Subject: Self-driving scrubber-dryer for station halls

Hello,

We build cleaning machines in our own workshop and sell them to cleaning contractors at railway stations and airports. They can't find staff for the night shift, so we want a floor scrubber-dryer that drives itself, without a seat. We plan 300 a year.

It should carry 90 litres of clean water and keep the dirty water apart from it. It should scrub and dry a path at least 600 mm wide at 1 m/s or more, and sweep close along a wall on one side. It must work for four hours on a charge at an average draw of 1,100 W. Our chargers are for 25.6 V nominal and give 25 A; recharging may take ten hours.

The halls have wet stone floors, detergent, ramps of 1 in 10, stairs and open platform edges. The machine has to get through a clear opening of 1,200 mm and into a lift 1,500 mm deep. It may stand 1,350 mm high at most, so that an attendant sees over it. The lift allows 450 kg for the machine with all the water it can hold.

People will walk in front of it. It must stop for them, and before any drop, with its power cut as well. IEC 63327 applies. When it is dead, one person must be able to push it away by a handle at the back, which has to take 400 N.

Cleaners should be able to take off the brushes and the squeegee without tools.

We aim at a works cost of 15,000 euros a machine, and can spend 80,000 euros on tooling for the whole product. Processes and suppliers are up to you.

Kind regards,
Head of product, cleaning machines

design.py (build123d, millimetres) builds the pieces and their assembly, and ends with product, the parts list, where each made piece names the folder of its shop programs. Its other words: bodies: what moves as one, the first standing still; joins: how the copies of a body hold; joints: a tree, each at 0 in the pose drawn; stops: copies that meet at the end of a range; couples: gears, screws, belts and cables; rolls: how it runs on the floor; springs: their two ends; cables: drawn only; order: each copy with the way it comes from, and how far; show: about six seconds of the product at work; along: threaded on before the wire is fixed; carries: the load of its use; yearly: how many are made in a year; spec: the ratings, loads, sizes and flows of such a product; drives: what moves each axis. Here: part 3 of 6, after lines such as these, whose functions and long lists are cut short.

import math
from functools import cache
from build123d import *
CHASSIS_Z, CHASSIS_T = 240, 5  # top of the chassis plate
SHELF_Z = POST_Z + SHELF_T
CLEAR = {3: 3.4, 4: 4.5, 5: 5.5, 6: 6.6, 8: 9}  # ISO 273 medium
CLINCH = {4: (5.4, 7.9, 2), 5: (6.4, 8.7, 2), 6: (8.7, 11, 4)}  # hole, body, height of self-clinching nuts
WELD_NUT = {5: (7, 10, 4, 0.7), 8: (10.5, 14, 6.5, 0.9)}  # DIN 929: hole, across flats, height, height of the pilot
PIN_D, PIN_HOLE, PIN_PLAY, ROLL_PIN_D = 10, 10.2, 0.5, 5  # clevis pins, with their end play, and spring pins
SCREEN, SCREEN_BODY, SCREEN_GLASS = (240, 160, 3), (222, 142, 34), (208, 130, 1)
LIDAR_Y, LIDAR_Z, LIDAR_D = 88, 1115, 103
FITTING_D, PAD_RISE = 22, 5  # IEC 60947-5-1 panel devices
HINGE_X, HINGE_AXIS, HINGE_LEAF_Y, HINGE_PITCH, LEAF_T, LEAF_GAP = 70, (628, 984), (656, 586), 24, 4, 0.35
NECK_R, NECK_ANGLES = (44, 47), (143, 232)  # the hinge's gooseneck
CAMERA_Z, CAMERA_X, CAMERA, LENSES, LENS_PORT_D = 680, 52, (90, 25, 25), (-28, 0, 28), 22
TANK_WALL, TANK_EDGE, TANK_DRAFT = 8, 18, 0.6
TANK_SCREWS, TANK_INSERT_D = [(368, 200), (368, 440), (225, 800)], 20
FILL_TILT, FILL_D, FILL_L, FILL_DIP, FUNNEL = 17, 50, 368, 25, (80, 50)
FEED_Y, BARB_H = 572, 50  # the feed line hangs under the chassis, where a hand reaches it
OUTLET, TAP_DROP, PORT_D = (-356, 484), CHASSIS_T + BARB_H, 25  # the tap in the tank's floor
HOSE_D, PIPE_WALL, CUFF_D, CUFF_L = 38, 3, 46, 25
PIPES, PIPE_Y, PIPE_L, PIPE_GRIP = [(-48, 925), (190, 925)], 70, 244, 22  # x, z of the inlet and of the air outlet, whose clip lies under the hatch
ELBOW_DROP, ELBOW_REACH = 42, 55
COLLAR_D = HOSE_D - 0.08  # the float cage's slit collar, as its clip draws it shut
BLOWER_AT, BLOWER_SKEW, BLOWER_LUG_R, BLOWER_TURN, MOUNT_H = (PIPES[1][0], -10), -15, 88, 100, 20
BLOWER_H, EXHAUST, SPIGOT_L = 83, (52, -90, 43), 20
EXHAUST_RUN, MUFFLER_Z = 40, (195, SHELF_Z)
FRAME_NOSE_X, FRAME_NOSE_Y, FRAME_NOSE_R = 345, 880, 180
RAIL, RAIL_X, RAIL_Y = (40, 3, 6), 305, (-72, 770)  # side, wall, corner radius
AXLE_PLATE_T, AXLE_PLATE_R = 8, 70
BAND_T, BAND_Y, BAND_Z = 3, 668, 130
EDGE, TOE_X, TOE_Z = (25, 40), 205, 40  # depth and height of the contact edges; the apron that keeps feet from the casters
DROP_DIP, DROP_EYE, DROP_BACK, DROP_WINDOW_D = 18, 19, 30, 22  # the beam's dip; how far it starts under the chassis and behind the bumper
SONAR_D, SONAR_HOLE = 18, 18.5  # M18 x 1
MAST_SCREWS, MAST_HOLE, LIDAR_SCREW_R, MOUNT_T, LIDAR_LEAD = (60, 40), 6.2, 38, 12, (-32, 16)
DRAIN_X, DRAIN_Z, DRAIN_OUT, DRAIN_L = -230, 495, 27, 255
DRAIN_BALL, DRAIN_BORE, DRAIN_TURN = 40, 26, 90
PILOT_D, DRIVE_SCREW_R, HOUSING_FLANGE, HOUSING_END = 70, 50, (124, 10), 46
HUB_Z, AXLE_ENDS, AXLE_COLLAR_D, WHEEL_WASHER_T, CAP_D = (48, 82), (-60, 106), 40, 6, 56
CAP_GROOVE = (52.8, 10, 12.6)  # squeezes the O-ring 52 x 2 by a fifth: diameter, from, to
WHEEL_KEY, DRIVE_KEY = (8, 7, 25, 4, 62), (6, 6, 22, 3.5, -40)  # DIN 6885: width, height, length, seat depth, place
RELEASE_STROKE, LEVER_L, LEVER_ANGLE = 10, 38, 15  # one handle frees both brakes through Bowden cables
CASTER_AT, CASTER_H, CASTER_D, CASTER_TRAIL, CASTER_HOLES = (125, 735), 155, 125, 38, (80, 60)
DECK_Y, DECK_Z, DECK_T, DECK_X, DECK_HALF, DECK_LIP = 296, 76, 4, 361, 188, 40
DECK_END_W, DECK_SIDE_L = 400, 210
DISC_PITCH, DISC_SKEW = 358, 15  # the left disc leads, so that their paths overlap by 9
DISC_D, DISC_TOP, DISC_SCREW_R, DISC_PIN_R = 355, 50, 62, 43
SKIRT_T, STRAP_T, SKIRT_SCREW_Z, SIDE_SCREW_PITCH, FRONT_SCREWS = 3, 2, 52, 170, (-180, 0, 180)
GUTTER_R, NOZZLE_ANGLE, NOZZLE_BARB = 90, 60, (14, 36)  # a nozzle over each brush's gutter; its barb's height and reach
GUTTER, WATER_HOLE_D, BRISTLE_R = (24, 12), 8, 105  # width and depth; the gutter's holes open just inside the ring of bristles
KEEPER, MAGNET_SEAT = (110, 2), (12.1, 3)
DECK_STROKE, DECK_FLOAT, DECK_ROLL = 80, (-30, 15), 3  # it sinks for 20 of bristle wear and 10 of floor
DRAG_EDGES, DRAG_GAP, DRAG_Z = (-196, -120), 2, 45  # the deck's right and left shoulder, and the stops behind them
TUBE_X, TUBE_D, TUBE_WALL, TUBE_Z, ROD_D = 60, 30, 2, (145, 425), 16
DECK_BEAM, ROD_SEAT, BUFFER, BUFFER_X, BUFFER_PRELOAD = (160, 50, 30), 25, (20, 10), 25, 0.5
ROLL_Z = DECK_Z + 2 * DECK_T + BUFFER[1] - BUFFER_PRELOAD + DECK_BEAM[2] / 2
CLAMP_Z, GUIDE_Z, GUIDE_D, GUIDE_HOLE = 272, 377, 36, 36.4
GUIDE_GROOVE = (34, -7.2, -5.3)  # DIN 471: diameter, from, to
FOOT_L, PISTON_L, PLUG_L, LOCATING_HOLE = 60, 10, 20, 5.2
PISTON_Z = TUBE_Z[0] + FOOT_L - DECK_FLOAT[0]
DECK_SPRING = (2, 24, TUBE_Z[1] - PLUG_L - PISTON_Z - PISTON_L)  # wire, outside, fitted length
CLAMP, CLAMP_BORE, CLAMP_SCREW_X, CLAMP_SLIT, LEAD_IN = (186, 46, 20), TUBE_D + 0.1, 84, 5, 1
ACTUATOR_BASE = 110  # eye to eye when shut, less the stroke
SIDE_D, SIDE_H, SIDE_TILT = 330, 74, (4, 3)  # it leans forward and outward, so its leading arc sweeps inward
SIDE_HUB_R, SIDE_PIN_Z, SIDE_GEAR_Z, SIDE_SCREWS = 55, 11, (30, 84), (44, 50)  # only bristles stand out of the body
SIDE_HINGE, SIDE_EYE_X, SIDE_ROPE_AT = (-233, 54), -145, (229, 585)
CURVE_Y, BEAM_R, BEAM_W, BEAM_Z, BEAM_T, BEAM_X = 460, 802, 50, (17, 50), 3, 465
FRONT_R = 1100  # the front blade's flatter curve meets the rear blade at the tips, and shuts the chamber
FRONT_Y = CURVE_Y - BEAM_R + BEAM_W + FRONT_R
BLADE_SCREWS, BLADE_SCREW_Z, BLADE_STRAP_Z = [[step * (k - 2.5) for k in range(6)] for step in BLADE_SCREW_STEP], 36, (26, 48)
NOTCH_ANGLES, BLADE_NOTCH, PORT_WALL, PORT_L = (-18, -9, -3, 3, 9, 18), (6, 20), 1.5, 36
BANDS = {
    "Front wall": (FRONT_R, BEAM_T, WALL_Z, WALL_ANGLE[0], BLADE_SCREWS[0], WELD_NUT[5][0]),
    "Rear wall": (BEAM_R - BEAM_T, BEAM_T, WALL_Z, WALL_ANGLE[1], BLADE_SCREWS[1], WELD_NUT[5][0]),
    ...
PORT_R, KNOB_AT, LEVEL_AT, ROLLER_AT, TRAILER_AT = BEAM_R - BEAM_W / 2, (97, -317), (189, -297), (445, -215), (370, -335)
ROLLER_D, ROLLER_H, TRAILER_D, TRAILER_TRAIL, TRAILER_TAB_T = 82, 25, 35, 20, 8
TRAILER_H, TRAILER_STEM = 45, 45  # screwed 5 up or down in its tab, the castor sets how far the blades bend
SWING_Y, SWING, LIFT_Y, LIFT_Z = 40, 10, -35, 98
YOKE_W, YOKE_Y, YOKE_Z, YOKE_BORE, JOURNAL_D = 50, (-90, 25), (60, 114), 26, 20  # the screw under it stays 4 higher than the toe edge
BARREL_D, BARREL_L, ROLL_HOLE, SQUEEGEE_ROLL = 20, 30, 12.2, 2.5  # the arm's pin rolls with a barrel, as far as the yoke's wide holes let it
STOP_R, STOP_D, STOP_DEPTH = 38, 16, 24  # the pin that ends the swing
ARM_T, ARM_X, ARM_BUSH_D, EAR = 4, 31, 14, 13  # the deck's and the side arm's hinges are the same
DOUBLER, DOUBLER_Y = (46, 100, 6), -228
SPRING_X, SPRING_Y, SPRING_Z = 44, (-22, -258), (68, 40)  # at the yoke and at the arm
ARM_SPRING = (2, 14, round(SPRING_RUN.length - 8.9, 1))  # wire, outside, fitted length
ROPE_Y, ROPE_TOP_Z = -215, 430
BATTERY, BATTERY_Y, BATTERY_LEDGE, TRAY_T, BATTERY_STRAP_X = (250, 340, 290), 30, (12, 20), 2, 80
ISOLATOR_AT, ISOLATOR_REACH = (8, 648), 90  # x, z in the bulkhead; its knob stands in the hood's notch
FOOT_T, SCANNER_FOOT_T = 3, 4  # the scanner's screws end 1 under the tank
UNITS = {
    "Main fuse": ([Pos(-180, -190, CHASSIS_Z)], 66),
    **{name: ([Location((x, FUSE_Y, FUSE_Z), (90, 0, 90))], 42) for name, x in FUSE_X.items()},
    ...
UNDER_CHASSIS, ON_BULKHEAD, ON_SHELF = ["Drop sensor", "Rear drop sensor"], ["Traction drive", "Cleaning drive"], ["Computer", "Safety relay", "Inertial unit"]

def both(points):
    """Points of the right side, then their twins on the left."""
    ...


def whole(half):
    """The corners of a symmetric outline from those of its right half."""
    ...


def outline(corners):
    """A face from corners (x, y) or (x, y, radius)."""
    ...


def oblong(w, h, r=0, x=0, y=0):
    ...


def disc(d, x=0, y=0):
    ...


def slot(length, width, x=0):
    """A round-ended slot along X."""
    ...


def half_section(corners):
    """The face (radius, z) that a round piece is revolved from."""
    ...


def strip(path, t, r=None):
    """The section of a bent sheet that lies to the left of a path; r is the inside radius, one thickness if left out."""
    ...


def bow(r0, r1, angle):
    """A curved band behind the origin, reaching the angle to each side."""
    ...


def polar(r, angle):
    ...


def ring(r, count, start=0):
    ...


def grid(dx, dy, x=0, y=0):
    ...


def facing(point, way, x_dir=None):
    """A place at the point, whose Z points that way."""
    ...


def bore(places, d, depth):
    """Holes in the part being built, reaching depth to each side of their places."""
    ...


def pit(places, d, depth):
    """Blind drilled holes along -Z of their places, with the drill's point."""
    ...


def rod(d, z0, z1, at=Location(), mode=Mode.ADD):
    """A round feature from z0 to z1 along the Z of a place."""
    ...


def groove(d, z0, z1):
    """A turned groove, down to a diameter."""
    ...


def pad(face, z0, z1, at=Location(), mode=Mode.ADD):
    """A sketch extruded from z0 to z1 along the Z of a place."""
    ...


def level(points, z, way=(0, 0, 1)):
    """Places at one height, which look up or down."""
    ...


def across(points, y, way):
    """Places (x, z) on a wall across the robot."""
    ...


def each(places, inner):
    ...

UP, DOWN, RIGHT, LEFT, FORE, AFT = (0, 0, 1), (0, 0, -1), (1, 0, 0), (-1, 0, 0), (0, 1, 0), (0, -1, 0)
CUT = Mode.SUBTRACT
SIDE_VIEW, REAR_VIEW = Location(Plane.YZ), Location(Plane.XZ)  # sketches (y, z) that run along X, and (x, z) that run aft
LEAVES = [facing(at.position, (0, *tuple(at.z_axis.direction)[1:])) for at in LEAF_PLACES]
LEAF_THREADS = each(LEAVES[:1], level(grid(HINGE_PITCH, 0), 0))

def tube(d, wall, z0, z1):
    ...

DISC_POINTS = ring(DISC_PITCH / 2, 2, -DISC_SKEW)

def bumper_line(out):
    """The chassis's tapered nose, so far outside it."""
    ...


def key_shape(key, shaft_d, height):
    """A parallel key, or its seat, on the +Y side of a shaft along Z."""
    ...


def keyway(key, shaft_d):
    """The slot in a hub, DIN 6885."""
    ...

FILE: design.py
@cache
def make_hub_cap():
    r, h = CAP_D / 2 - 0.05, AXLE_ENDS[1] + 1 - HUB_Z[1]
    with BuildPart() as cap:
        revolve(half_section([(0, h), (r - 4.5, h), (r - 4.5, 0), (r - 1, 0), (r, 2), (r, h - 1), (r - 3, h + 2.5), (0, h + 2.5)]), Axis.Z)
        groove(*CAP_GROOVE)
    return cap.part


# ================================================================ scrub deck
DECK_PLACE = Pos(0, DECK_Y, DECK_Z)
SKEW = Rot(0, 0, -DISC_SKEW)
DECK_ENDS = [Rot(0, 0, turn) * Pos(0, DISC_POINTS[0][1], 0) for turn in (0, 180)]
SIDE_SKIRTS = each(DECK_ENDS, [Pos(DECK_X, 0, SKIRT_SCREW_Z - DECK_Z) * SIDE_VIEW])
FRONT_SKIRT = SKEW * Rot(0, 0, 90) * Pos(DECK_HALF, 0, SKIRT_SCREW_Z - DECK_Z) * SIDE_VIEW
SKIRT_SEATS = each(SIDE_SKIRTS, level(grid(SIDE_SCREW_PITCH, 0), 0)) + [FRONT_SKIRT * Pos(x, 0, 0) for x in FRONT_SCREWS]
DISC_SEATS = [(x + u, y + v) for x, y in DISC_POINTS for u, v in ring(DISC_SCREW_R, 4, 45)]
BRACKET_SEATS, BUFFER_SEATS = grid(124, 18), grid(2 * BUFFER_X, 0)  # the screws' heads end the roll
NOZZLE_IN, NOZZLE_Y = polar(GUTTER_R, NOZZLE_ANGLE)
NOZZLE_SEATS = [SKEW * Location((side * (DISC_PITCH / 2 - NOZZLE_IN), NOZZLE_Y, DECK_T), (0, 0, turn)) for side, turn in ((1, 180), (-1, 0))]
TEE_SEAT = SKEW * Pos(0, NOZZLE_Y, DECK_T)


@cache
def make_deck():
    x, y, t, (right, left) = DECK_X, DECK_HALF, DECK_T, DRAG_EDGES
    a, b, c, d = (tuple((SKEW * Pos(i * DECK_END_W / 2, j * (y - 14), 0)).position)[:2] for i, j in ((1, -1), (1, 1), (-1, 1), (-1, -1)))
    side, heel, lead_by = x - 14, RAIL_X - 25, DISC_POINTS[1][1]
    with BuildPart() as deck:
        pad(outline([a, (heel, right), (side, right, 10), (side, DECK_SIDE_L / 2 - lead_by), b, c, (-290, 206, 40), (-side, DECK_SIDE_L / 2 + lead_by), (-side, left, 10), (-heel, left), d]), 0, t)
        pad(strip([(y, -DECK_LIP), (y, t), (-y, t), (-y, -DECK_LIP)], t, 5), -DECK_END_W / 2, DECK_END_W / 2, SKEW * SIDE_VIEW)
        for end in DECK_ENDS:
            pad(strip([(x, -DECK_LIP), (x, t), (heel, t)], t, 5), -DECK_SIDE_L / 2, DECK_SIDE_L / 2, end * REAR_VIEW)
        bore(DISC_POINTS, 50, 5)
        bore(DISC_SEATS, CLEAR[8], 5)
        bore(BRACKET_SEATS + BUFFER_SEATS, CLINCH[6][0], 5)
        bore([*NOZZLE_SEATS, TEE_SEAT], FITTING_D + 0.5, 5)
        bore(SKIRT_SEATS, CLINCH[5][0], 5)
    return deck.part


@cache
def make_deck_bracket():
    x, z = ARM_X, ROLL_Z - DECK_Z - DECK_T
    with BuildPart() as bracket:
        pad(strip([(-x, z + EAR), (-x, 0), (x, 0), (x, z + EAR)], DECK_T, 5), -75, 75, SIDE_VIEW)
        fillet(bracket.edges().filter_by(Axis.Y).group_by(Axis.Z)[-1], 20)
        bore(BRACKET_SEATS + BUFFER_SEATS, CLEAR[6], 5)
        bore([facing((0, 0, z), FORE)], ARM_BUSH_D, x + 1)
    return bracket.part


@cache
def make_deck_beam():
    """Its bores hold the spring rods at the pitch of their tubes. The deck rolls on its middle pin, so a bump under one brush doesn't cock the rods."""
    _, width, height = DECK_BEAM
    with BuildPart() as beam:
        Box(*DECK_BEAM)
        bore(level(grid(2 * TUBE_X, 0), height / 2), ROD_D, ROD_SEAT)
        chamfer(beam.edges().filter_by(GeomType.CIRCLE).group_by(Axis.Z)[-1], LEAD_IN)
        bore(across(grid(2 * TUBE_X, 0), 0, FORE), ROLL_PIN_D, width)
        bore([REAR_VIEW], PIN_D, width)
    return beam.part


@cache
def make_side_blade():
    """It flares outward to the floor, and keeps the water in the squeegee's path."""
    with BuildPart() as blade:
        pad(strip([(-SKIRT_SCREW_Z, 26), (26 - SKIRT_SCREW_Z, 0), (18, 0)], SKIRT_T, 25), -DECK_SIDE_L / 2, DECK_SIDE_L / 2, SIDE_VIEW)
        bore(grid(SIDE_SCREW_PITCH, 0), CLEAR[5], 4)
    return blade.part


def drilled_strip(length, face_h, y, t, holes):
    with BuildPart() as flat:
        pad(oblong(length, face_h, 3, 0, y), 0, t)
        bore([(x, 0) for x in holes], CLEAR[5], 4)
    return flat.part


@cache
def make_side_strap():
    return drilled_strip(DECK_SIDE_L, 20, 0, STRAP_T, (-SIDE_SCREW_PITCH / 2, SIDE_SCREW_PITCH / 2))


@cache
def make_splash_skirt():
    return drilled_strip(DECK_END_W, 66, -15, SKIRT_T, FRONT_SCREWS)


@cache
def make_skirt_strap():
    return drilled_strip(DECK_END_W, 20, 0, STRAP_T, FRONT_SCREWS)


DISC_KEY = (*DRIVE_KEY[:4], 10)
HUB_FLANGE_T, HUB_SPAN = 10, (-4, 24)


@cache
def make_brush_hub():
    """z = 0 is the face that bears on the brush."""
    z0, z1 = HUB_SPAN
    with BuildPart() as hub:
        revolve(half_section([(18, -16), (28, -16), (30, -14), (30, 0), (54, 0), (54, HUB_FLANGE_T), (22, HUB_FLANGE_T), (22, z1 - 1), (21, z1), (10.5, z1), (10, z1 - 0.5), (10, z0), (18, z0)]), Axis.Z)
        pad(keyway(DISC_KEY, 20), z0, z1, mode=CUT)
        bore(ring(DISC_PIN_R, 3), 8, 12)
        pit(level(ring(DISC_PIN_R, 6, 30), 0, DOWN), *MAGNET_SEAT)
    return hub.part


LOCATING_SEAT = facing((0, TUBE_D / 2, CLAMP_Z - TUBE_Z[0]), FORE)  # a screw in this hole sets the tube's height in the clamp plate


@cache
def make_spring_tube():
    length = TUBE_Z[1] - TUBE_Z[0]
    with BuildPart() as sleeve:
        rod(TUBE_D, 0, length)
        rod(TUBE_D - 2 * TUBE_WALL, 0, length, mode=CUT)
        bore([facing((0, 0, length - PLUG_L / 2), FORE)], ROLL_PIN_D, 20)
        bore([LOCATING_SEAT], LOCATING_HOLE, 5)
    return sleeve.part


TUBE_BORE_R = TUBE_D / 2 - TUBE_WALL

@cache
def make_tube_foot():
    r, bore_r, rim = TUBE_BORE_R - 0.05, ROD_D / 2 + 0.15, ROLL_Z + DECK_BEAM[2] / 2 + DECK_FLOAT[1] - TUBE_Z[0]
    with BuildPart() as foot:
        revolve(half_section([(bore_r, rim), (14.8, rim), (14.8, 0), (r, 0), (r, FOOT_L - 0.5), (r - 0.5, FOOT_L), (bore_r + 0.5, FOOT_L), (bore_r, FOOT_L - 0.5)]), Axis.Z)
    return foot.part


@cache
def make_tube_plug():
    r = TUBE_BORE_R - 0.15
    with BuildPart() as plug:
        revolve(half_section([(0, -PLUG_L), (r - 0.5, -PLUG_L), (r, 0.5 - PLUG_L), (r, 0), (14.8, 0), (14.8, 2), (13, 5), (0, 5)]), Axis.Z)
        bore([facing((0, 0, -PLUG_L / 2), FORE)], ROLL_PIN_D, 20)
    return plug.part


@cache
def make_spring_rod():
    """z = 0 is its cross hole."""
    r, head, z, end = ROD_D / 2 - 0.02, TUBE_BORE_R - 0.4, PISTON_Z - ROLL_Z, DECK_BEAM[2] / 2 - ROD_SEAT
    with BuildPart() as plunger:
        revolve(half_section([(0, end), (r - 1, end), (r, end + 1), (r, z), (head, z), (head, z + PISTON_L - 0.5), (head - 0.5, z + PISTON_L), (0, z + PISTON_L)]), Axis.Z)
        bore([REAR_VIEW], ROLL_PIN_D, 10)
    return plunger.part


def flanged_bush(bore_d, seat_d, length, flange_d, flange_t, tight=0.08):
    """The flange stands on z = 0."""
    r = (seat_d + tight) / 2
    with BuildPart() as bush:
        revolve(half_section([(bore_d / 2, 0.5 - length), (bore_d / 2 + 0.5, -length), (r - 0.5, -length), (r, 0.8 - length), (r, 0), (flange_d / 2, 0), (flange_d / 2, flange_t), (bore_d / 2 + 0.5, flange_t), (bore_d / 2, flange_t - 0.5)]), Axis.Z)
    return bush.part


@cache
def make_guide_bush():
    """It floats in its laser-cut hole, between its flange and a circlip, and so lines up with its twin."""
    plain = flanged_bush(TUBE_D + 0.4, GUIDE_D, 13, 44, 8, tight=0)
    with BuildPart() as bush:
        add(plain)
        groove(*GUIDE_GROOVE)
    return bush.part


@cache
def make_clamp_plate():
    """Its +Z faces the floor, from where the tubes come in."""
    length, width, t = CLAMP
    with BuildPart() as plate:
        Box(*CLAMP)
        bore(grid(2 * TUBE_X, 0), CLAMP_BORE, t)
        chamfer(plate.edges().filter_by(GeomType.CIRCLE).group_by(Axis.Z)[-1], LEAD_IN)
        bore([(0, 0)], 21, t)
        for side in (1, -1):
            pad(oblong(30, CLAMP_SLIT, 0, side * (length / 2 - 10), 0), -t, t, mode=CUT)
            screw = facing((side * CLAMP_SCREW_X, 0, 0), FORE)
            rod(CLEAR[6], 0, width, screw, CUT)
            rod(6, -width, 0, screw, CUT)
            rod(5, 0, width, facing((side * TUBE_X, 0, 0), FORE), CUT)
        bore([REAR_VIEW], PIN_HOLE, width)
    return plate.part


@cache
def make_deck_spring():
    return tube(DECK_SPRING[1], DECK_SPRING[0], 0, DECK_SPRING[2])


@cache
def make_side_arm():
    """A hinged channel; the motor's weight presses the brush to the floor. Its origin is the middle of the side brush's back."""
    (x, pin), z, neck = SIDE_HINGE, SIDE_GEAR_Z[0] - ARM_T, -52
    with BuildPart() as arm:
        pad(strip([(-ARM_X, pin + EAR), (-ARM_X, z), (ARM_X, z), (ARM_X, pin + EAR)], ARM_T), x - 14, neck, SIDE_VIEW)
        fillet(arm.edges().filter_by(Axis.Y).group_by(Axis.Z)[-1], 10)
        pad(oblong(20, 2 * ARM_X - 20, 0, neck + 5, 0), z, z + ARM_T)
        pad(oblong(76, 72, 8, -7, 0), z, z + ARM_T)
        bore([facing((x, 0, pin), FORE)], ARM_BUSH_D, ARM_X + 1)
        bore(level([*grid(*SIDE_SCREWS), (SIDE_EYE_X, 0)], z), CLEAR[6], 6)
        bore([(0, 0, z)], 16, 6)
    return arm.part


# ================================================================ squeegee
BARREL_SEAT = facing((0, YOKE_Y[0], LIFT_Z), AFT)


@cache
def make_yoke():
    """Its origin is on the floor under the swing axis."""
    with BuildPart() as yoke:
        pad(oblong(YOKE_W, YOKE_Y[1] - YOKE_Y[0], 0, 0, sum(YOKE_Y) / 2), *YOKE_Z)
        rod(YOKE_BORE, *YOKE_Z, mode=CUT)
        pit([BARREL_SEAT], BARREL_D, BARREL_L)
        bore([facing((0, LIFT_Y - SWING_Y, LIFT_Z), RIGHT)], ROLL_HOLE, YOKE_W)
        bore([facing((0, SPRING_Y[0] - SWING_Y, SPRING_Z[0]), RIGHT)], 8, YOKE_W)
        pit([Pos(0, -STOP_R, YOKE_Z[1])], STOP_D, STOP_DEPTH)
    return yoke.part


@cache
def make_yoke_bush():
    return flanged_bush(JOURNAL_D + 0.3, YOKE_BORE, 18, 34, 2)


@cache
def make_roll_barrel():
    """The arm's springs keep it on the floor of its bore."""
    with BuildPart() as barrel:
        rod(BARREL_D - 0.1, -BARREL_L / 2, BARREL_L / 2)
        chamfer(barrel.edges().filter_by(GeomType.CIRCLE), 0.5)
        bore([SIDE_VIEW], PIN_D, BARREL_D)
    return barrel.part


@cache
def make_arm_bush():
    return flanged_bush(PIN_D + 0.2, ARM_BUSH_D, ARM_T, 22, 1.5)


@cache
def make_squeegee_arm():
    """A channel whose web widens into the carrier. Its origin is on the floor under the axle."""
    z, x, (knob_x, knob_y) = BEAM_Z[1], ARM_X, KNOB_AT
    neck, shoulder, tail = SPRING_Y[1] + 20, SPRING_Y[1] + 12, knob_y - 16
    carrier = [(25, CURVE_Y - PORT_R + 26, 24), (25, tail, 5), (knob_x - 4.5, tail, 3), (knob_x - 4.5, knob_y + 4.5, 4), (knob_x + 4.5, knob_y + 4.5, 4), (knob_x + 4.5, tail, 3),
               (knob_x + 30, tail, 8), (knob_x + 30, knob_y + 28, 15), (60, shoulder, 15), (x - 12, shoulder, 2), (x - 12, neck + 1)]
    with BuildPart() as arm:
        pad(strip([(-x, LIFT_Z + EAR), (-x, z), (x, z), (x, LIFT_Z + EAR)], ARM_T), -LIFT_Y - 14, -neck, REAR_VIEW)
        pad(oblong(80, 60, 0, 0, LIFT_Y + 3), z - 1, LIFT_Z - EAR, mode=CUT)  # only the ears pass the yoke
        pad(outline([(YOKE_Y[0], LIFT_Z + EAR), (neck, LIFT_Z + EAR), (neck, z + 35)]), -x, x, SIDE_VIEW, CUT)
        fillet(arm.edges().filter_by(Axis.X).group_by(Axis.Y)[-1], 10)
        pad(outline(whole(carrier)), z, z + ARM_T)
        bore([facing((0, LIFT_Y, LIFT_Z), RIGHT)], ARM_BUSH_D, 40)
        bore(level([(0, ROPE_Y), *both([(SPRING_X, SPRING_Y[1])])], z), CLEAR[6], 5)
    return arm.part


@cache
def make_arm_doubler():
    """Welded under the arm's neck, where its channel ends."""
    with BuildPart() as doubler:
        pad(oblong(*DOUBLER[:2], 8), -DOUBLER[2], 0)
        bore([(0, ROPE_Y - DOUBLER_Y)], 7, 8)
    return doubler.part


@cache
def make_arm_spring():
    return tube(ARM_SPRING[1], ARM_SPRING[0], 0, ARM_SPRING[2])


def on_curve(r, angles, z, outward=True):
    """Places on the squeegee's curve that look aft, or forward if not outward."""
    return [Rot(0, 0, a) * facing((0, -r, z), AFT if outward else FORE, RIGHT) for a in angles]


def curved_strip(r, t, heights, angle, screws, hole, notches=()):
    with BuildPart() as band:
        pad(bow(r, r + t, angle), *heights)
        bore(on_curve(r, screws, BLADE_SCREW_Z), hole, 6)
        for place in on_curve(r, notches, 0):
            pad(oblong(*BLADE_NOTCH), -6, 6, place, CUT)
    return band.part


@cache
def make_squeegee_plate():
    """A crescent between the curves of the two blades."""
    rear, front = ([(x, centre - math.sqrt(r * r - x * x)) for x in (-BEAM_X, 0, BEAM_X)] for centre, r in ((0, BEAM_R), (FRONT_Y - CURVE_Y, FRONT_R)))
    with BuildPart() as plate:
        with BuildSketch():
            with BuildLine():
                ThreePointArc(*rear)
                Line(rear[2], front[2])
                ThreePointArc(*front[::-1])
                Line(front[0], rear[0])
            make_face()
        extrude(amount=BEAM_T, dir=DOWN)
        bore([(0, -PORT_R)], HOSE_D - 3, 4)
    return plate.part


@cache
def make_front_wall():
    return curved_strip(*BANDS["Front wall"])


@cache
def make_rear_wall():
    return curved_strip(*BANDS["Rear wall"])


@cache
def make_squeegee_end():
    """It lies on the beam's tip, and carries the roller on a weld nut."""
    with BuildPart() as end:
        pad(outline(whole([(10, -14, 10), (35, 5, 5), (35, 20, 5)])), 0, TRAILER_TAB_T)
        bore([(0, 0)], WELD_NUT[8][0], TRAILER_TAB_T)
    return end.part


@cache
def make_suction_port():
    return tube(HOSE_D, PORT_WALL, 0, PORT_L)


@cache
def make_front_blade():
    """Its notches let the water in."""
    return curved_strip(*BANDS["Front blade"], NOTCH_ANGLES)


@cache
def make_rear_blade():
    return curved_strip(*BANDS["Rear blade"])


@cache
def make_front_strap():
    return curved_strip(*BANDS["Front strap"])


@cache
def make_rear_strap():
    return curved_strip(*BANDS["Rear strap"])


@cache
def make_caster_tab():
    with BuildPart() as tab:
        pad(outline(whole([(15, -15, 14), (15, 97, 3)])), 0, TRAILER_TAB_T)
        bore([(0, 0)], 8, TRAILER_TAB_T)
    return tab.part


@cache
def make_roller():
    r, h = ROLLER_D / 2, ROLLER_H - 0.4
    with BuildPart() as roller:
        revolve(half_section([(5.1, 0), (9, 0), (12, 4), (r - 4, 4), (r, 8), (r, h - 4), (r - 4, h), (5.1, h)]), Axis.Z)
    return roller.part


# ================================================================ standard parts
def hexagon(across_flats):
    return outline(ring(across_flats / math.sqrt(3), 6))


@cache
def make_screw(name):
    """ISO 4762 and ISO 7380 screws, and pan-head tapping screws, by their names."""
    kind, size = name.split()
    d, length = (float(v) for v in size.lstrip("M").split("x"))
    head, h, socket = {
        "ISO4762": {3: (5.5, 3, 2.5), 4: (7, 4, 3), 5: (8.5, 5, 4), 6: (10, 6, 5), 8: (13, 8, 6), 10: (16, 10, 8)},
        "ISO7380": {3: (5.7, 1.65, 2), 4: (7.6, 2.2, 2.5), 5: (9.5, 2.75, 3), 6: (10.5, 3.3, 4), 8: (14, 4.4, 5)},
        "TAPPING": {2.9: (5.5, 2.4, 2), 4.2: (8, 3.4, 2.5)},
    }[kind][d]
    crown = [(head / 2, 0.9 * h), (0.45 * head, h)] if kind == "ISO4762" else [(head / 2, 0.3 * h), (0.3 * head, h)]
    with BuildPart() as screw:
        revolve(half_section([(0, -length), (0.4 * d, -length), (d / 2, 0.1 * d - length), (d / 2, 0), (head / 2, 0), *crown, (0, h)]), Axis.Z)
        pad(hexagon(socket), 0.45 * h, h, mode=CUT)
    return screw.part


@cache
def make_nut(d, across_flats, h, collar=0):
    with BuildPart() as nut:
        pad(hexagon(across_flats), 0, h)
        if collar:
            rod(0.9 * across_flats, h, h + collar)
        bore([(0, 0)], d, 30)
    return nut.part


@cache
def make_ring(bore_d, d, z0, z1):
    """Washers, inserts, standoffs, seals and bearing rings."""
    return tube(d, (d - bore_d) / 2, z0, z1)


@cache
def make_o_ring(bore_d, cord):
    with BuildPart() as seal:
        Torus((bore_d + cord) / 2, cord / 2)
    return seal.part


@cache
def make_clinch_nut(size):
    hole, body, h = CLINCH[size]
    with BuildPart() as nut:
        revolve(half_section([(size / 2, -0.9), (hole / 2, -0.9), (hole / 2, 0), (body / 2, 0), (body / 2, h), (size / 2, h)]), Axis.Z)
    return nut.part


@cache
def make_weld_nut(size):
    hole, across_flats, h, pilot = WELD_NUT[size]
    with BuildPart() as nut:
        pad(hexagon(across_flats), 0, h)
        rod(hole - 0.1, -pilot, 0)
        bore([(0, 0)], size, 2 * h)
    return nut.part


@cache
def make_round(*steps, bore_d=0):
    """A round bought part from its steps (diameter, from, to)."""
    with BuildPart() as part:
        for step in steps:
            rod(*step)
        if bore_d:
            bore([(0, 0)], bore_d, 500)
    return part.part


def make_clevis_pin(grip):
    return make_round((16, 0, 3), (PIN_D - 0.05, -grip, 0), (8, -grip - 1.05, -grip), (PIN_D - 0.05, -grip - 3.5, -grip - 1.05))


@cache
def make_clip(groove, d, t, gap):
    with BuildPart() as clip:
        rod(d, 0, t)
        bore([(0, 0)], groove, 2)
        pad(oblong(d, gap, 0, d / 2, 0), 0, t, mode=CUT)
    return clip.part


@cache
def make_key(key, shaft_d):
    with BuildPart() as bar:
        add(key_shape((*key[:4], 0), shaft_d, key[1]))
    return bar.part


@cache
def make_tank_insert():
    with BuildPart() as insert:
        rod(TANK_INSERT_D, -18, 0)
        rod(8, -14, 0, mode=CUT)
    return insert.part


@cache
def make_rubber_mount():
    with BuildPart() as mount:
        rod(20, 0, MOUNT_H)
        bore([(0, 0, 0), (0, 0, MOUNT_H)], 6, 9)
    return mount.part


@cache
def make_grommet(t, w, length=None, r=None, lip=1.5):
    """For a round or oblong hole in a plate that stands on z = 0."""
    hole = lambda out: oblong(w + 2 * out, length + 2 * out, r + out) if length else disc(w + 2 * out)
    with BuildPart() as grommet:
        pad(hole(2.5), -2, 0)
        pad(hole(0), 0, t)
        pad(hole(2.5), t, t + 2)
        pad(hole(-lip), -2, t + 2, mode=CUT)
    return grommet.part


@cache
def make_star_knob():
    with BuildPart() as knob:
        revolve(half_section([(0, 0), (10, 0), (11, 14), (27, 16, 2), (27, 28, 4), (0, 28)]), Axis.Z)
        bore(ring(25, 8), 13, 30)
        rod(8, 0, 20, mode=CUT)
    return knob.part


@cache
def make_star_nut():
    with BuildPart() as nut:
        revolve(half_section([(4, 0), (10, 0), (10, 4), (20, 5, 1), (20, 15, 3), (4, 15)]), Axis.Z)
        bore(ring(20, 6), 11, 20)
    return nut.part


@cache
def make_eye_bolt():
    with BuildPart() as eye:
        rod(6, -20, 0)
        rod(17, 0, 6)
        with Locations((0, 0, 16)):
            Torus(10, 3, rotation=(0, 90, 0))
    return eye.part


# ================================================================ bought drives
GEAR_Z = (-AXLE_PLATE_T, -103, -218, -260, -285)  # faces of gearbox, motor, brake and encoder


@cache
def make_traction_gearbox():
    with BuildPart() as gearbox:
        rod(120, GEAR_Z[0] - 16, GEAR_Z[0])
        rod(104, GEAR_Z[1] + 12, GEAR_Z[0])
        pad(oblong(90, 90, 10), GEAR_Z[1], GEAR_Z[1] + 12)
        rod(PILOT_D + 0.1, -16, 0, mode=CUT)
        rod(40.1, -66, 0, mode=CUT)
        rod(70.2, -76.1, -65.9, mode=CUT)
        bore(level(ring(DRIVE_SCREW_R, 4, 45), GEAR_Z[0]), 8, 15)
    return gearbox.part


@cache
def make_traction_output():
    """The planet carrier with its keyed hollow shaft."""
    with BuildPart() as output:
        rod(40, -66, -18)
        rod(70, -76, -66)
        rod(20, -63, 0, mode=CUT)
        pad(keyway(DRIVE_KEY, 20), -63, 0, mode=CUT)
    return output.part


@cache
def make_traction_motor():
    with BuildPart() as motor:
        pad(oblong(86, 86, 14), GEAR_Z[2], GEAR_Z[1])
        rod(18, 40, 52, facing((0, 0, GEAR_Z[2] + 20), FORE))
    return motor.part


LEVER_AT = facing((0, 46, GEAR_Z[3] + 22), LEFT)
BOWDEN_D = 5


@cache
def make_traction_brake():
    """With the fork of its release lever, and the stop of the cable's sheath."""
    reach_out = LEVER_AT.position.Y + LEVER_L
    with BuildPart() as brake:
        rod(80, GEAR_Z[3], GEAR_Z[2])
        for z in (-6.05, 3.05):
            pad(oblong(14, 10, 2, -2, 0), z, z + 3, LEVER_AT)
        rod(4, -4, 4, LEVER_AT)
        pad(outline(whole([(8, 30), (8, reach_out + 8, 6)])), GEAR_Z[3], GEAR_Z[3] + 4)
        bore([(0, reach_out, GEAR_Z[3])], BOWDEN_D + 0.4, 5)
    return brake.part


@cache
def make_brake_lever():
    with BuildPart() as lever:
        pad(slot(LEVER_L + 10, 10, LEVER_L / 2), -3, 3)
        bore([(0, 0)], 4.1, 4)
    return lever.part


@cache
def make_release_switch():
    """The lever holds its plunger in only while the brake is free to close."""
    lever = LEVER_AT.position.Z + 5
    with BuildPart() as switch:
        pad(oblong(12, 36, 2, 0, 58), lever + 3, lever + 14)
        rod(5, lever, lever + 3, Pos(0, 70, 0))
    return switch.part


@cache
def make_release_body():
    with BuildPart() as body:
        rod(29, 0, 4)
        rod(FITTING_D, -14, 0)
        rod(19, -52, -14)
        rod(14.1, -44, RELEASE_STROKE - 40, mode=CUT)
        rod(8.1, -44, 4, mode=CUT)
        bore(level(grid(6, 0), -48), BOWDEN_D + 0.4, 5)
    return body.part


@cache
def make_release_handle():
    with BuildPart() as handle:
        rod(14, -44, -40)
        rod(8, -40, 14)
        pad(oblong(64, 14, 6), 14, 24)
        rod(18, 6, 24)
        pad(oblong(2, 8), 10, 24, mode=CUT)  # its lock takes the machine's key
    return handle.part


@cache
def make_caster_plate():
    with BuildPart() as plate:
        pad(oblong(CASTER_HOLES[0] + 24, CASTER_HOLES[1] + 24, 10), -4, 0)
        rod(70, -16, -4)
        rod(20, -22.1, -16)
        rod(30, -25, -22.1)
        bore(grid(*CASTER_HOLES), CLEAR[8], 5)
    return plate.part


def fork(top, crown_d, crown_t, pivot_d, drop, trail, gap, t, axle_d):
    """A caster's swivelling fork, with its riveted axle."""
    r = crown_d / 2
    with BuildPart() as horn:
        pad(oblong(gap + 2 * t, crown_d), top - crown_t, top)
        for x in (gap / 2, -gap / 2 - t):
            pad(outline([(r, top), (-r, top), (-trail - axle_d, -drop - axle_d, axle_d * 0.7), (-trail + axle_d, -drop - axle_d, axle_d * 0.7), (r, top - crown_t)]), x, x + t, SIDE_VIEW)
        rod(axle_d, -gap / 2 - t - 2, gap / 2 + t + 2, facing((0, -trail, -drop), RIGHT))
        rod(pivot_d + 0.1, top - crown_t, top, mode=CUT)
    return horn.part


@cache
def make_caster_fork():
    return fork(-16, 70, 6, 20, CASTER_H - CASTER_D / 2, CASTER_TRAIL, 44, 4, 14)


@cache
def make_trailer_fork():
    return fork(-3, 22, 2, 6, TRAILER_H - TRAILER_D / 2, TRAILER_TRAIL, 20, 2, 6)


@cache
def make_caster_wheel(d, width, axle_d):
    r, w, hub = d / 2, width / 2, axle_d / 2 + 0.05
    with BuildPart() as wheel:
        revolve(half_section([(hub, -w - 1.9), (2 * hub, -w - 1.9), (2 * hub, -w / 2), (0.7 * r, -w / 2), (0.75 * r, -w), (r, -w, w / 3), (r, w, w / 3), (0.75 * r, w), (0.7 * r, w / 2), (2 * hub, w / 2), (2 * hub, w + 1.9), (hub, w + 1.9)]), Axis.Z)
    return wheel.part


@cache
def make_disc_motor():
    """z = 0 is the face that stands on the deck."""
    with BuildPart() as motor:
        revolve(half_section([(15.05, -4), (24.8, -4), (24.8, 0), (72, 0), (72, 14), (55, 14), (55, 85), (50, 88), (50, 215), (53, 215), (53, 245, 8), (0, 245), (0, 40.1), (25.1, 40.1), (25.1, 29.9), (15.05, 29.9)]), Axis.Z)
        bore(ring(DISC_SCREW_R, 4, 45), 8, 14)
        rod(18, 245, 257)
    return motor.part


@cache
def make_disc_shaft():
    """z = 0 is the top of the brush."""
    face = DECK_Z + DECK_T - DISC_TOP
    with BuildPart() as shaft:
        rod(19.98, HUB_SPAN[0] + 0.5, HUB_SPAN[1])
        rod(30, HUB_SPAN[1], face + 30)
        rod(50, face + 30, face + 40)
        rod(8, HUB_SPAN[0], 14, mode=CUT)
        add(key_shape(DISC_KEY, 20, 4), mode=CUT)
    return shaft.part


def tufts(count, r0, r1, z0, z1):
    """Cuts the gaps between rows of bristles."""
    gap = Solid.extrude(Pos(0, 0, z0) * outline([(r0, -0.8), (r1, -2.5), (r1, 2.5), (r0, 0.8)]), (0, 0, z1 - z0))
    add([Rot(0, 0, 360 * (k + 0.5) / count) * gap for k in range(count)], mode=CUT)


@cache
def make_scrub_disc():
    """Its spin holds the water against the gutter's overhanging wall, and flings it through the holes and out between the bristles."""
    r, (w, depth) = DISC_D / 2, GUTTER
    inner, outer = GUTTER_R - w / 2, GUTTER_R + w / 2
    with BuildPart() as brush:
        revolve(half_section([(30.2, 0), (r - 8, 0, 4), (r - 8, -20), (r - 12, -20), (r, -DISC_TOP), (BRISTLE_R, -DISC_TOP), (BRISTLE_R, -20), (30.2, -20)]), Axis.Z)
        revolve(half_section([(inner, 0), (outer - 3, 0), (outer, -depth), (inner + 3, -depth)]), Axis.Z, mode=CUT)
        bore(ring(outer - WATER_HOLE_D, 12), WATER_HOLE_D, 21)
        tufts(24, BRISTLE_R - 2, r + 2, -DISC_TOP, -21)
        rod(KEEPER[0], -KEEPER[1], 0, mode=CUT)
        bore(ring(DISC_PIN_R, 3), 8.4, 12)
    return brush.part


@cache
def make_keeper_ring():
    with BuildPart() as keeper:
        rod(KEEPER[0], -KEEPER[1], 0)
        bore([(0, 0)], 60.4, 3)
        bore(ring(DISC_PIN_R, 3), 8.4, 3)
    return keeper.part


SIDE_PIN_AT = facing((0, 0, SIDE_PIN_Z), RIGHT)


@cache
def make_side_brush():
    r = SIDE_D / 2
    with BuildPart() as brush:
        revolve(half_section([(0, 0), (6.05, 0), (6.05, 22), (17, 22), (17, 0), (SIDE_HUB_R - 3, 0), (SIDE_HUB_R, -3), (r, -SIDE_H), (r - 40, -SIDE_H), (40, -14), (0, -14)]), Axis.Z)
        tufts(48, 80, r + 2, -SIDE_H, -15)
        bore([SIDE_PIN_AT], 5.1, 20)
    return brush.part


@cache
def make_side_motor():
    z0, z1 = SIDE_GEAR_Z
    with BuildPart() as motor:
        pad(oblong(62, 72, 8), z0, z1)
        rod(50, 25, 150, facing((-12, 0, z0 + 28), AFT))
        rod(12.1, z0, z0 + 15, mode=CUT)
        rod(40.2, z0 + 14.9, z0 + 27.1, mode=CUT)
        bore(level(grid(*SIDE_SCREWS), z0), 6, 12)
    return motor.part


@cache
def make_side_shaft():
    with BuildPart() as shaft:
        rod(12, 0, SIDE_GEAR_Z[0] + 15)
        rod(40, SIDE_GEAR_Z[0] + 15, SIDE_GEAR_Z[0] + 27)
        bore([SIDE_PIN_AT], 5, 20)
    return shaft.part


@cache
def make_actuator(stroke):
    """Its origin is the fixed eye."""
    with BuildPart() as case:
        rod(20, -18, 10)
        pad(oblong(40, 78, 18, 0, 19), -44, -18)
        rod(32, 18 - ACTUATOR_BASE - stroke, -44)
        rod(36, -112, -44, Pos(0, 38, 0))
        rod(26, -56 - stroke, -48, mode=CUT)
        rod(20.1, -300, -50, mode=CUT)
        bore([SIDE_VIEW], PIN_D + 0.1, 12)
    return case.part


@cache
def make_actuator_rod(stroke):
    """Its origin is the moving eye."""
    top = ACTUATOR_BASE + stroke - 48
    with BuildPart() as ram:
        rod(20, -10, top)
        rod(25.9, top - 8, top)
        bore([REAR_VIEW], PIN_D + 0.1, 12)
    return ram.part


# ================================================================ bought water and air parts
@cache
def make_blower():
    """z = 0 is the underside of its three lugs."""
    with BuildPart() as blower:
        revolve(half_section([(0, -85), (45, -85, 8), (45, 0), (74, 0), (74, BLOWER_H, 12), (HOSE_D / 2, BLOWER_H), (HOSE_D / 2, BLOWER_H + 28), (0, BLOWER_H + 28)]), Axis.Z)
        horn = facing((EXHAUST[0], 0, EXHAUST[2]), AFT)
        rod(HOSE_D, 0, -EXHAUST[1], horn)
        for angle in range(BLOWER_TURN, 360, 120):
            pad(oblong(40, 24, 10, BLOWER_LUG_R - 8, 0), 0, FOOT_T, Rot(0, 0, angle))
        bore(ring(BLOWER_LUG_R, 3, BLOWER_TURN), CLEAR[6], 4)
        rod(140, 22, 64, mode=CUT)
        rod(32, 40, BLOWER_H + 28, mode=CUT)
        rod(32, 0, -EXHAUST[1], horn, CUT)
    return blower.part


def hose_elbow(rise, run, radius):
    with BuildPart() as elbow:
        with BuildLine(Plane.YZ):
            FilletPolyline((0, 0), (0, rise), (run, rise), radius=radius)
        with BuildSketch():
            Circle(CUFF_D / 2)
            Circle(HOSE_D / 2, mode=CUT)
        sweep()
    return elbow.part


@cache
def make_air_elbow():
    return hose_elbow(PIPES[1][1] - SHELF_Z - MOUNT_H - BLOWER_H, PIPE_Y + PIPE_GRIP - BLOWER_AT[1], 60)


@cache
def make_exhaust_elbow():
    return hose_elbow(SPIGOT_L + EXHAUST_RUN, -MOUNT_H - EXHAUST[2] - SPIGOT_L, 35)


@cache
def make_muffler():
    """Its tail blows sideways, so that it doesn't scatter the water on the floor."""
    z0, z1 = MUFFLER_Z
    with BuildPart() as muffler:
        rod(CUFF_D, z0, CHASSIS_Z + 5)
        rod(62, CHASSIS_Z + 5, z1 - SPIGOT_L - 2)
        rod(HOSE_D, z0, z1)
        rod(HOSE_D - 2 * PIPE_WALL, z0 + 3, z1, mode=CUT)
        for view in (SIDE_VIEW, REAR_VIEW):
            pad(oblong(18, 28, 4, 0, z0 + 19), -CUFF_D, CUFF_D, view, CUT)
    return muffler.part


@cache
def make_float_cage():
    """A socket along Y, and a cage under it whose ball rises to shut the seat."""
    socket = facing((0, 0, 0), AFT)
    with BuildPart() as cage:
        rod(62, -125, 26)
        rod(CUFF_D, 0, 60, socket)
        rod(56, -122, -22, mode=CUT)
        rod(40, -22, 22, mode=CUT)
        rod(HOSE_D - 2 * PIPE_WALL, 0, 60, socket, CUT)
        rod(COLLAR_D, 38, 60, socket, CUT)
        pad(oblong(3, 60), 45, 60, socket, CUT)  # slit for the clip
        for angle in range(0, 180, 45):
            pad(oblong(70, 12), -112, -40, Rot(0, 0, angle), CUT)
    return cage.part


@cache
def make_tank_elbow():
    """The stem goes through the tank's floor at z = 0, and the barb points along -Y."""
    barb = facing((0, 0, ELBOW_DROP), AFT)
    with BuildPart() as elbow:
        rod(HOSE_D, -12, 0)
        rod(46, 0, ELBOW_DROP + 22)
        rod(HOSE_D, 0, ELBOW_REACH, barb)
        rod(32, -12, ELBOW_DROP + 17, mode=CUT)
        rod(30, 0, ELBOW_REACH, barb, CUT)
    return elbow.part


@cache
def make_drain_elbow():
    """The body of an angle ball valve: the stem goes through the panel at z = 0, and the barb points along -Y."""
    spindle = facing((0, 0, DRAIN_OUT), FORE)
    with BuildPart() as body:
        rod(40, -12, 0)
        rod(HOSE_D, -40, 0)
        rod(46, 0, DRAIN_OUT)
        revolve(spindle * half_section([(0, -ELBOW_REACH), (HOSE_D / 2, -ELBOW_REACH), (HOSE_D / 2, -25), (24, -25), (24, 26), (0, 26)]), spindle.z_axis)
        with Locations(spindle):
            Sphere(DRAIN_BALL / 2, mode=CUT)
        rod(DRAIN_BORE, -40, DRAIN_OUT, mode=CUT)
        rod(DRAIN_BORE, -ELBOW_REACH, 0, spindle, CUT)
        rod(10.1, 0, 26, spindle, CUT)
        pad(Rot(0, 0, DRAIN_TURN / 2) * bow(4, 10.2, 20 + DRAIN_TURN / 2), 23, 26, spindle, CUT)
    return body.part


@cache
def make_drain_lever():
    """The valve's ball with its spindle, stop lug and T handle. It stands shut, so the hose hangs dry."""
    with BuildPart() as lever:
        Sphere(DRAIN_BALL / 2 - 0.05, rotation=(0, 0, 180))
        rod(10, 0, 27)
        pad(bow(4, 10, 20), 23.2, 27)
        pad(oblong(44, 12, 5), 27, 34)
        rod(DRAIN_BORE, -DRAIN_BALL, 0, mode=CUT)
        rod(DRAIN_BORE - 1, -10, DRAIN_BALL, SIDE_VIEW, CUT)
    return lever.part


@cache
def make_drain_hose():
    ribs = [(21 + 2 * (k % 2 == 0), z) for k, z in enumerate(range(30, DRAIN_L - 24, 5))]
    with BuildPart() as hose:
        revolve(half_section([(HOSE_D / 2, 0), (23, 0), *ribs, (23, DRAIN_L), (HOSE_D / 2, DRAIN_L)]), Axis.Z)
    return hose.part


@cache
def make_fill_funnel():
    r, mouth, h = FILL_D / 2, FUNNEL[0] / 2, FUNNEL[1]
    inside = [(mouth - PIPE_WALL, h), (mouth - PIPE_WALL, 18), (r - PIPE_WALL, 3), (r - PIPE_WALL, 0)]
    with BuildPart() as funnel:
        revolve(half_section([(r + PIPE_WALL, 0), (r + PIPE_WALL, 3), (mouth, 16), (mouth, h), *inside]), Axis.Z)
    return funnel.part


@cache
def make_fill_cap():
    r = FUNNEL[0] / 2
    with BuildPart() as cap:
        revolve(half_section([(0, 0), (r - 0.7, 0), (r - 0.7, -14), (r + 6, -14), (r + 6, 5, 3), (0, 5)]), Axis.Z)
        bore(ring(r + 8, 12), 8, 25)
    return cap.part


@cache
def make_float_switch(stem, *upper):
    with BuildPart() as switch:
        pad(hexagon(30), 0, 8)
        rod(PORT_D, -10, 0)
        rod(8, -stem, 0)
        for depth in (stem, *upper):
            rod(22, 8 - depth, 35 - depth)
    return switch.part


@cache
def make_water_tap():
    # It stands open; its ball and lever are drawn as one with it
    barb = facing((0, 0, TAP_DROP), AFT)
    with BuildPart() as tap:
        rod(PORT_D, -TANK_WALL, 0)
        pad(hexagon(32), 0, TAP_DROP + 12)
        rod(11, 0, 36, barb)
        rod(10, 0, TAP_DROP + 20)
        pad(oblong(12, 40, 4, 0, -10), TAP_DROP + 20, TAP_DROP + 24)
        rod(10, -TANK_WALL, TAP_DROP + 5, mode=CUT)
        rod(8, 0, 36, barb, CUT)
    return tap.part


def foot_plate(name, width, t=FOOT_T):
    pitch = UNITS[name][1]
    pad(oblong(pitch + 14, width, 4), 0, t)
    bore(grid(pitch, 0), CLEAR[3 if name in UNDER_CHASSIS else 5], t + 1)


def barbs(reach_out, x=0):
    """A water way along Y with a 10 mm hose barb at each end."""
    line = facing((x, 0, BARB_H), FORE)
    rod(11, -reach_out, reach_out, line)
    rod(8, -reach_out, reach_out, line, CUT)


@cache
def make_strainer():
    with BuildPart() as strainer:
        foot_plate("Strainer", 40)
        revolve(half_section([(0, 0), (28, 0), (28, 60), (24, 60), (23, 115, 12), (0, 115)]), Axis.Z)
        barbs(45)
    return strainer.part


@cache
def make_pump():
    with BuildPart() as pump:
        foot_plate("Pump", 70)
        pad(oblong(50, 72, 8, -45, 0), 0, 74)
        rod(62, -22, 72, facing((0, 0, 33), RIGHT))
        barbs(55, -45)
    return pump.part


@cache
def make_water_valve():
    with BuildPart() as valve:
        foot_plate("Water valve", 36)
        pad(oblong(34, 36, 4), 0, 60)
        rod(30, 60, 96)
        barbs(36)
    return valve.part


def deck_fitting(stem, ways, jet=0):
    """A bulkhead fitting with a 10 mm barb each of those ways."""
    barbs = [facing((0, 0, NOZZLE_BARB[0]), way) for way in ways]
    with BuildPart() as fitting:
        rod(FITTING_D, -stem, 0)
        rod(30, 0, 24)
        for barb in barbs:
            rod(11, 0, NOZZLE_BARB[1], barb)
        rod(14, 6, 20, mode=CUT)
        for barb in barbs:
            rod(8, 0, NOZZLE_BARB[1], barb, CUT)
        if jet:
            rod(jet, -stem, 6, mode=CUT)
    return fitting.part


@cache
def make_nozzle():
    """The two equal jets share the pump's flow evenly."""
    return deck_fitting(24, [RIGHT], jet=2.5)


@cache
def make_feed_tee():
    return deck_fitting(14, [RIGHT, LEFT, FORE])


# ================================================================ bought electrics
@cache
def make_unit(name, width, height, studs=0, fins=0):
    """A cased unit on its foot, with two terminal studs or cooling fins on top."""
    length = UNITS[name][1] - 16
    with BuildPart() as unit:
        foot_plate(name, width)
        pad(oblong(length, width, 4), 0, height)
        for x in (-studs, studs) if studs else ():
            rod(8, height, height + 14, Pos(x, 0, 0))
        if fins:
            with Locations((0, 0, height)), GridLocations(length / (fins + 1), 0, fins, 1):
                Box(6, width, 16, mode=CUT)
    return unit.part


@cache
def make_front_scanner():
    with BuildPart() as scanner:
        foot_plate("Front scanner", 72, SCANNER_FOOT_T)
        pad(oblong(80, 72, 6), 0, 38)
        revolve(half_section([(0, 38), (30, 38), (35, 66), (35, 80, 5), (0, 80)]), Axis.Z)
    return scanner.part


DROP_BEAM = Location((0, 0, DROP_EYE), (90 - DROP_DIP, 0, 0))

@cache
def make_drop_sensor():
    """Its bracket tips it toward the floor ahead."""
    with BuildPart() as sensor:
        foot_plate("Drop sensor", 20)
        pad(oblong(24, 20), 0, 16)
        pad(oblong(20, 20, 3), -20, 20, DROP_BEAM)
        rod(14, 19, 20, DROP_BEAM, CUT)
    return sensor.part


@cache
def make_rear_sonar():
    """Its head lies in a dished bezel."""
    r = SONAR_D / 2
    with BuildPart() as sonar:
        revolve(half_section([(0, -18), (r, -18), (r, 0), (20, 0), (19, 4), (17, 4), (r + 1, 1.5), (r, 3), (0, 3)]), Axis.Z)
    return sonar.part


@cache
def make_isolator():
    """Its case lies behind the panel at z = 0, with the two studs on its back."""
    with BuildPart() as switch:
        pad(oblong(54, 54, 8), -48, 0)
        rod(FITTING_D, 0, 14)
        rod(10, 14, ISOLATOR_REACH - 10)
        pad(oblong(2, 10, 0, 5, 0), ISOLATOR_REACH - 30, ISOLATOR_REACH, mode=CUT)
        for x in (-14, 14):
            rod(8, -62, -48, Pos(x, 0, 0))
    return switch.part


@cache
def make_isolator_knob():
    with BuildPart() as knob:
        revolve(half_section([(0, -30), (25, -30), (25, -10, 4), (0, -10)]), Axis.Z)
        pad(oblong(14, 42, 5), -10, 0)
        rod(10, -30, -10, mode=CUT)
        pad(oblong(2, 10, 0, 5, 0), -30, -10)
    return knob.part


BATTERY_POSTS = grid(120, 0, 0, -140)


@cache
def make_battery():
    depth, h = BATTERY_LEDGE
    with BuildPart() as battery:
        pad(oblong(*BATTERY[:2], 8), 0, BATTERY[2])
        for x, y in BATTERY_POSTS:
            rod(22, BATTERY[2], BATTERY[2] + 16, Pos(x, y, 0))
        pad(outline(whole([(BATTERY[1] / 2 + depth, 0), (BATTERY[1] / 2 + depth, h, 3)])), 10 - BATTERY[0] / 2, BATTERY[0] / 2 - 10, SIDE_VIEW)
        for y in (-BATTERY[1] / 2, BATTERY[1] / 2):
            pad(oblong(110, 30, 6, 0, y), BATTERY[2] - 60, BATTERY[2] - 25, mode=CUT)  # grips
    return battery.part


@cache
def make_bumper_edge():
    with BuildPart() as edge:
        pad(strip(bumper_line(BAND_T), EDGE[0], FRAME_NOSE_R + BAND_T), 0, EDGE[1])
        front = [face for face in edge.faces() if face.normal_at().Y > 0.1]
        fillet([e for face in front for e in face.edges() if abs((e % 0.5).Z) < 0.1], 14)
    return edge.part


@cache
def make_straight_edge(size, length):
    depth, height = size
    with BuildPart() as edge:
        pad(outline([(0, 0), (depth, 0, 14), (depth, height, 14), (0, height)]), -length / 2, length / 2, SIDE_VIEW)
    return edge.part


@cache
def make_screen():
    with BuildPart() as screen:
        pad(oblong(*SCREEN[:2], 8), 0, SCREEN[2])
        pad(oblong(*SCREEN_BODY[:2], 6), -SCREEN_BODY[2], 0)
        pad(oblong(SCREEN_GLASS[0] + 2.4, SCREEN_GLASS[1] + 2.4), SCREEN[2] - SCREEN_GLASS[2], SCREEN[2], mode=CUT)
        bore(level(grid(75, 75), -SCREEN_BODY[2]), 4, 8)  # VESA 75
    return screen.part


@cache
def make_block(w, length, h, r=0):
    with BuildPart() as block:
        pad(oblong(w, length, r), 0, h)
    return block.part


@cache
def make_camera():
    with BuildPart() as camera:
        pad(oblong(*CAMERA[:2], 10), 0, CAMERA[2])
        bore(level([(x, 0) for x in LENSES], CAMERA[2]), 11, 1.5)
        bore(grid(45, 0), 3, 6)
    return camera.part


@cache
def make_panel_switch(kind):
    """A 22 mm panel device: stop, key, button, socket or horn."""
    with BuildPart() as switch:
        rod(FITTING_D, -14, 0)
        rod(19, -42, -14)
        rod(29, 0, 4)
        if kind == "stop":
            revolve(half_section([(0, 4), (10, 4), (10, 16), (20, 16), (20, 28, 7), (0, 28)]), Axis.Z)
        elif kind == "key":
            rod(26, 4, 12)
            pad(oblong(20, 26, 6, 0, 18), -2.5, 2.5, SIDE_VIEW)
        elif kind == "socket":
            rod(32, 4, 14)  # its cap is on
        elif kind == "horn":
            rod(29, 4, 12)
            bore(level([(0, 0), *ring(8, 6)], 12), 4, 6)
        else:
            rod(19, 4, 6.5)
    return switch.part


@cache
def make_wheel_encoder():
    with BuildPart() as encoder:
        revolve(half_section([(0, -42), (9.5, -42), (9.5, -14), (11, -14), (11, 0), (14.5, 0), (14.5, 10), (5.05, 10), (5.05, -19.9), (7.1, -19.9), (7.1, -24.1), (0, -24.1)]), Axis.Z)
    return encoder.part


@cache
def make_encoder_shaft():
    with BuildPart() as shaft:
        rod(14, -24, -20)
        rod(10, -20, 14)
        rod(9.9, 14, 30)
        pad(oblong(2, 10, 0, 5, 0), 14, 30, mode=CUT)
    return shaft.part


@cache
def make_crank_knob():
    with BuildPart() as knob:
        revolve(half_section([(0, -10), (3.03, -10), (3.03, 0), (7, 0), (7, 6), (19, 12, 5), (19, 28, 9), (0, 28)]), Axis.Z)
    return knob.part


@cache
def make_lidar_base():
    with BuildPart() as base:
        rod(LIDAR_D, 0, 18)
        bore(ring(LIDAR_SCREW_R, 3, 90), 4, 9)
    return base.part


@cache
def make_lidar_cap():
    with BuildPart() as cap:
        revolve(half_section([(0, 56), (LIDAR_D / 2 - 1, 56), (LIDAR_D / 2 - 1, 72, 5), (0, 72)]), Axis.Z)
    return cap.part


@cache
def make_fixed_leaf():
    """The half of a concealed friction hinge that has the pin, which lies along X."""
    ends = [tuple((LEAVES[0] * Pos(0, v, -1)).position)[1:] for v in (-10, -5)]
    with BuildPart() as leaf:
        pad(oblong(44, 20, 3), -LEAF_T, 0, LEAVES[0])
        for x in (-18, 10):
            pad(outline([(0, -5), (0, 4), *ends, (ends[1][0], ends[1][1] - 6)]), x, x + 8, SIDE_VIEW)
            rod(11, x, x + 8, SIDE_VIEW)
        rod(5, -18, 18, SIDE_VIEW)
        bore(LEAF_THREADS, 4, 2 * LEAF_T)
    return leaf.part


@cache
def make_lid_leaf():
    """Its gooseneck swings round the edge of the hood's opening."""
    (r0, r1), (a0, a1), w = NECK_R, NECK_ANGLES, 9.95
    with BuildPart() as leaf:
        pad(oblong(44, 20, 3), -LEAF_T, 0, LEAVES[1])
        pad(Rot(0, 0, (a0 + a1) / 2 + 90) * bow(r0, r1, (a1 - a0) / 2), -w, w, SIDE_VIEW)
        pad(Rot(0, 0, a1) * oblong(r0 + 1, r1 - r0, 0, (r0 + 1) / 2, (r0 - r1) / 2), -w, w, SIDE_VIEW)
        rod(11, -w, w, SIDE_VIEW)
        rod(5.05, -w, w, SIDE_VIEW, CUT)
    return leaf.part


@cache
def make_hose_clamp():
    with BuildPart() as clamp:
        rod(CUFF_D + 1.4, 0, 10)
        pad(oblong(9, 16, 2, CUFF_D / 2 + 4, 0), 0, 10)
        rod(CUFF_D - 0.06, 0, 10, mode=CUT)
    return clamp.part


@cache
def make_level():
    with BuildPart() as vial:
        revolve(half_section([(0, 0), (18, 0), (18, 10), (14, 16, 6), (0, 18)]), Axis.Z)
    return vial.part


@cache
def make_ball(d):
    with BuildPart() as ball:
        Sphere(d / 2)
    return ball.part
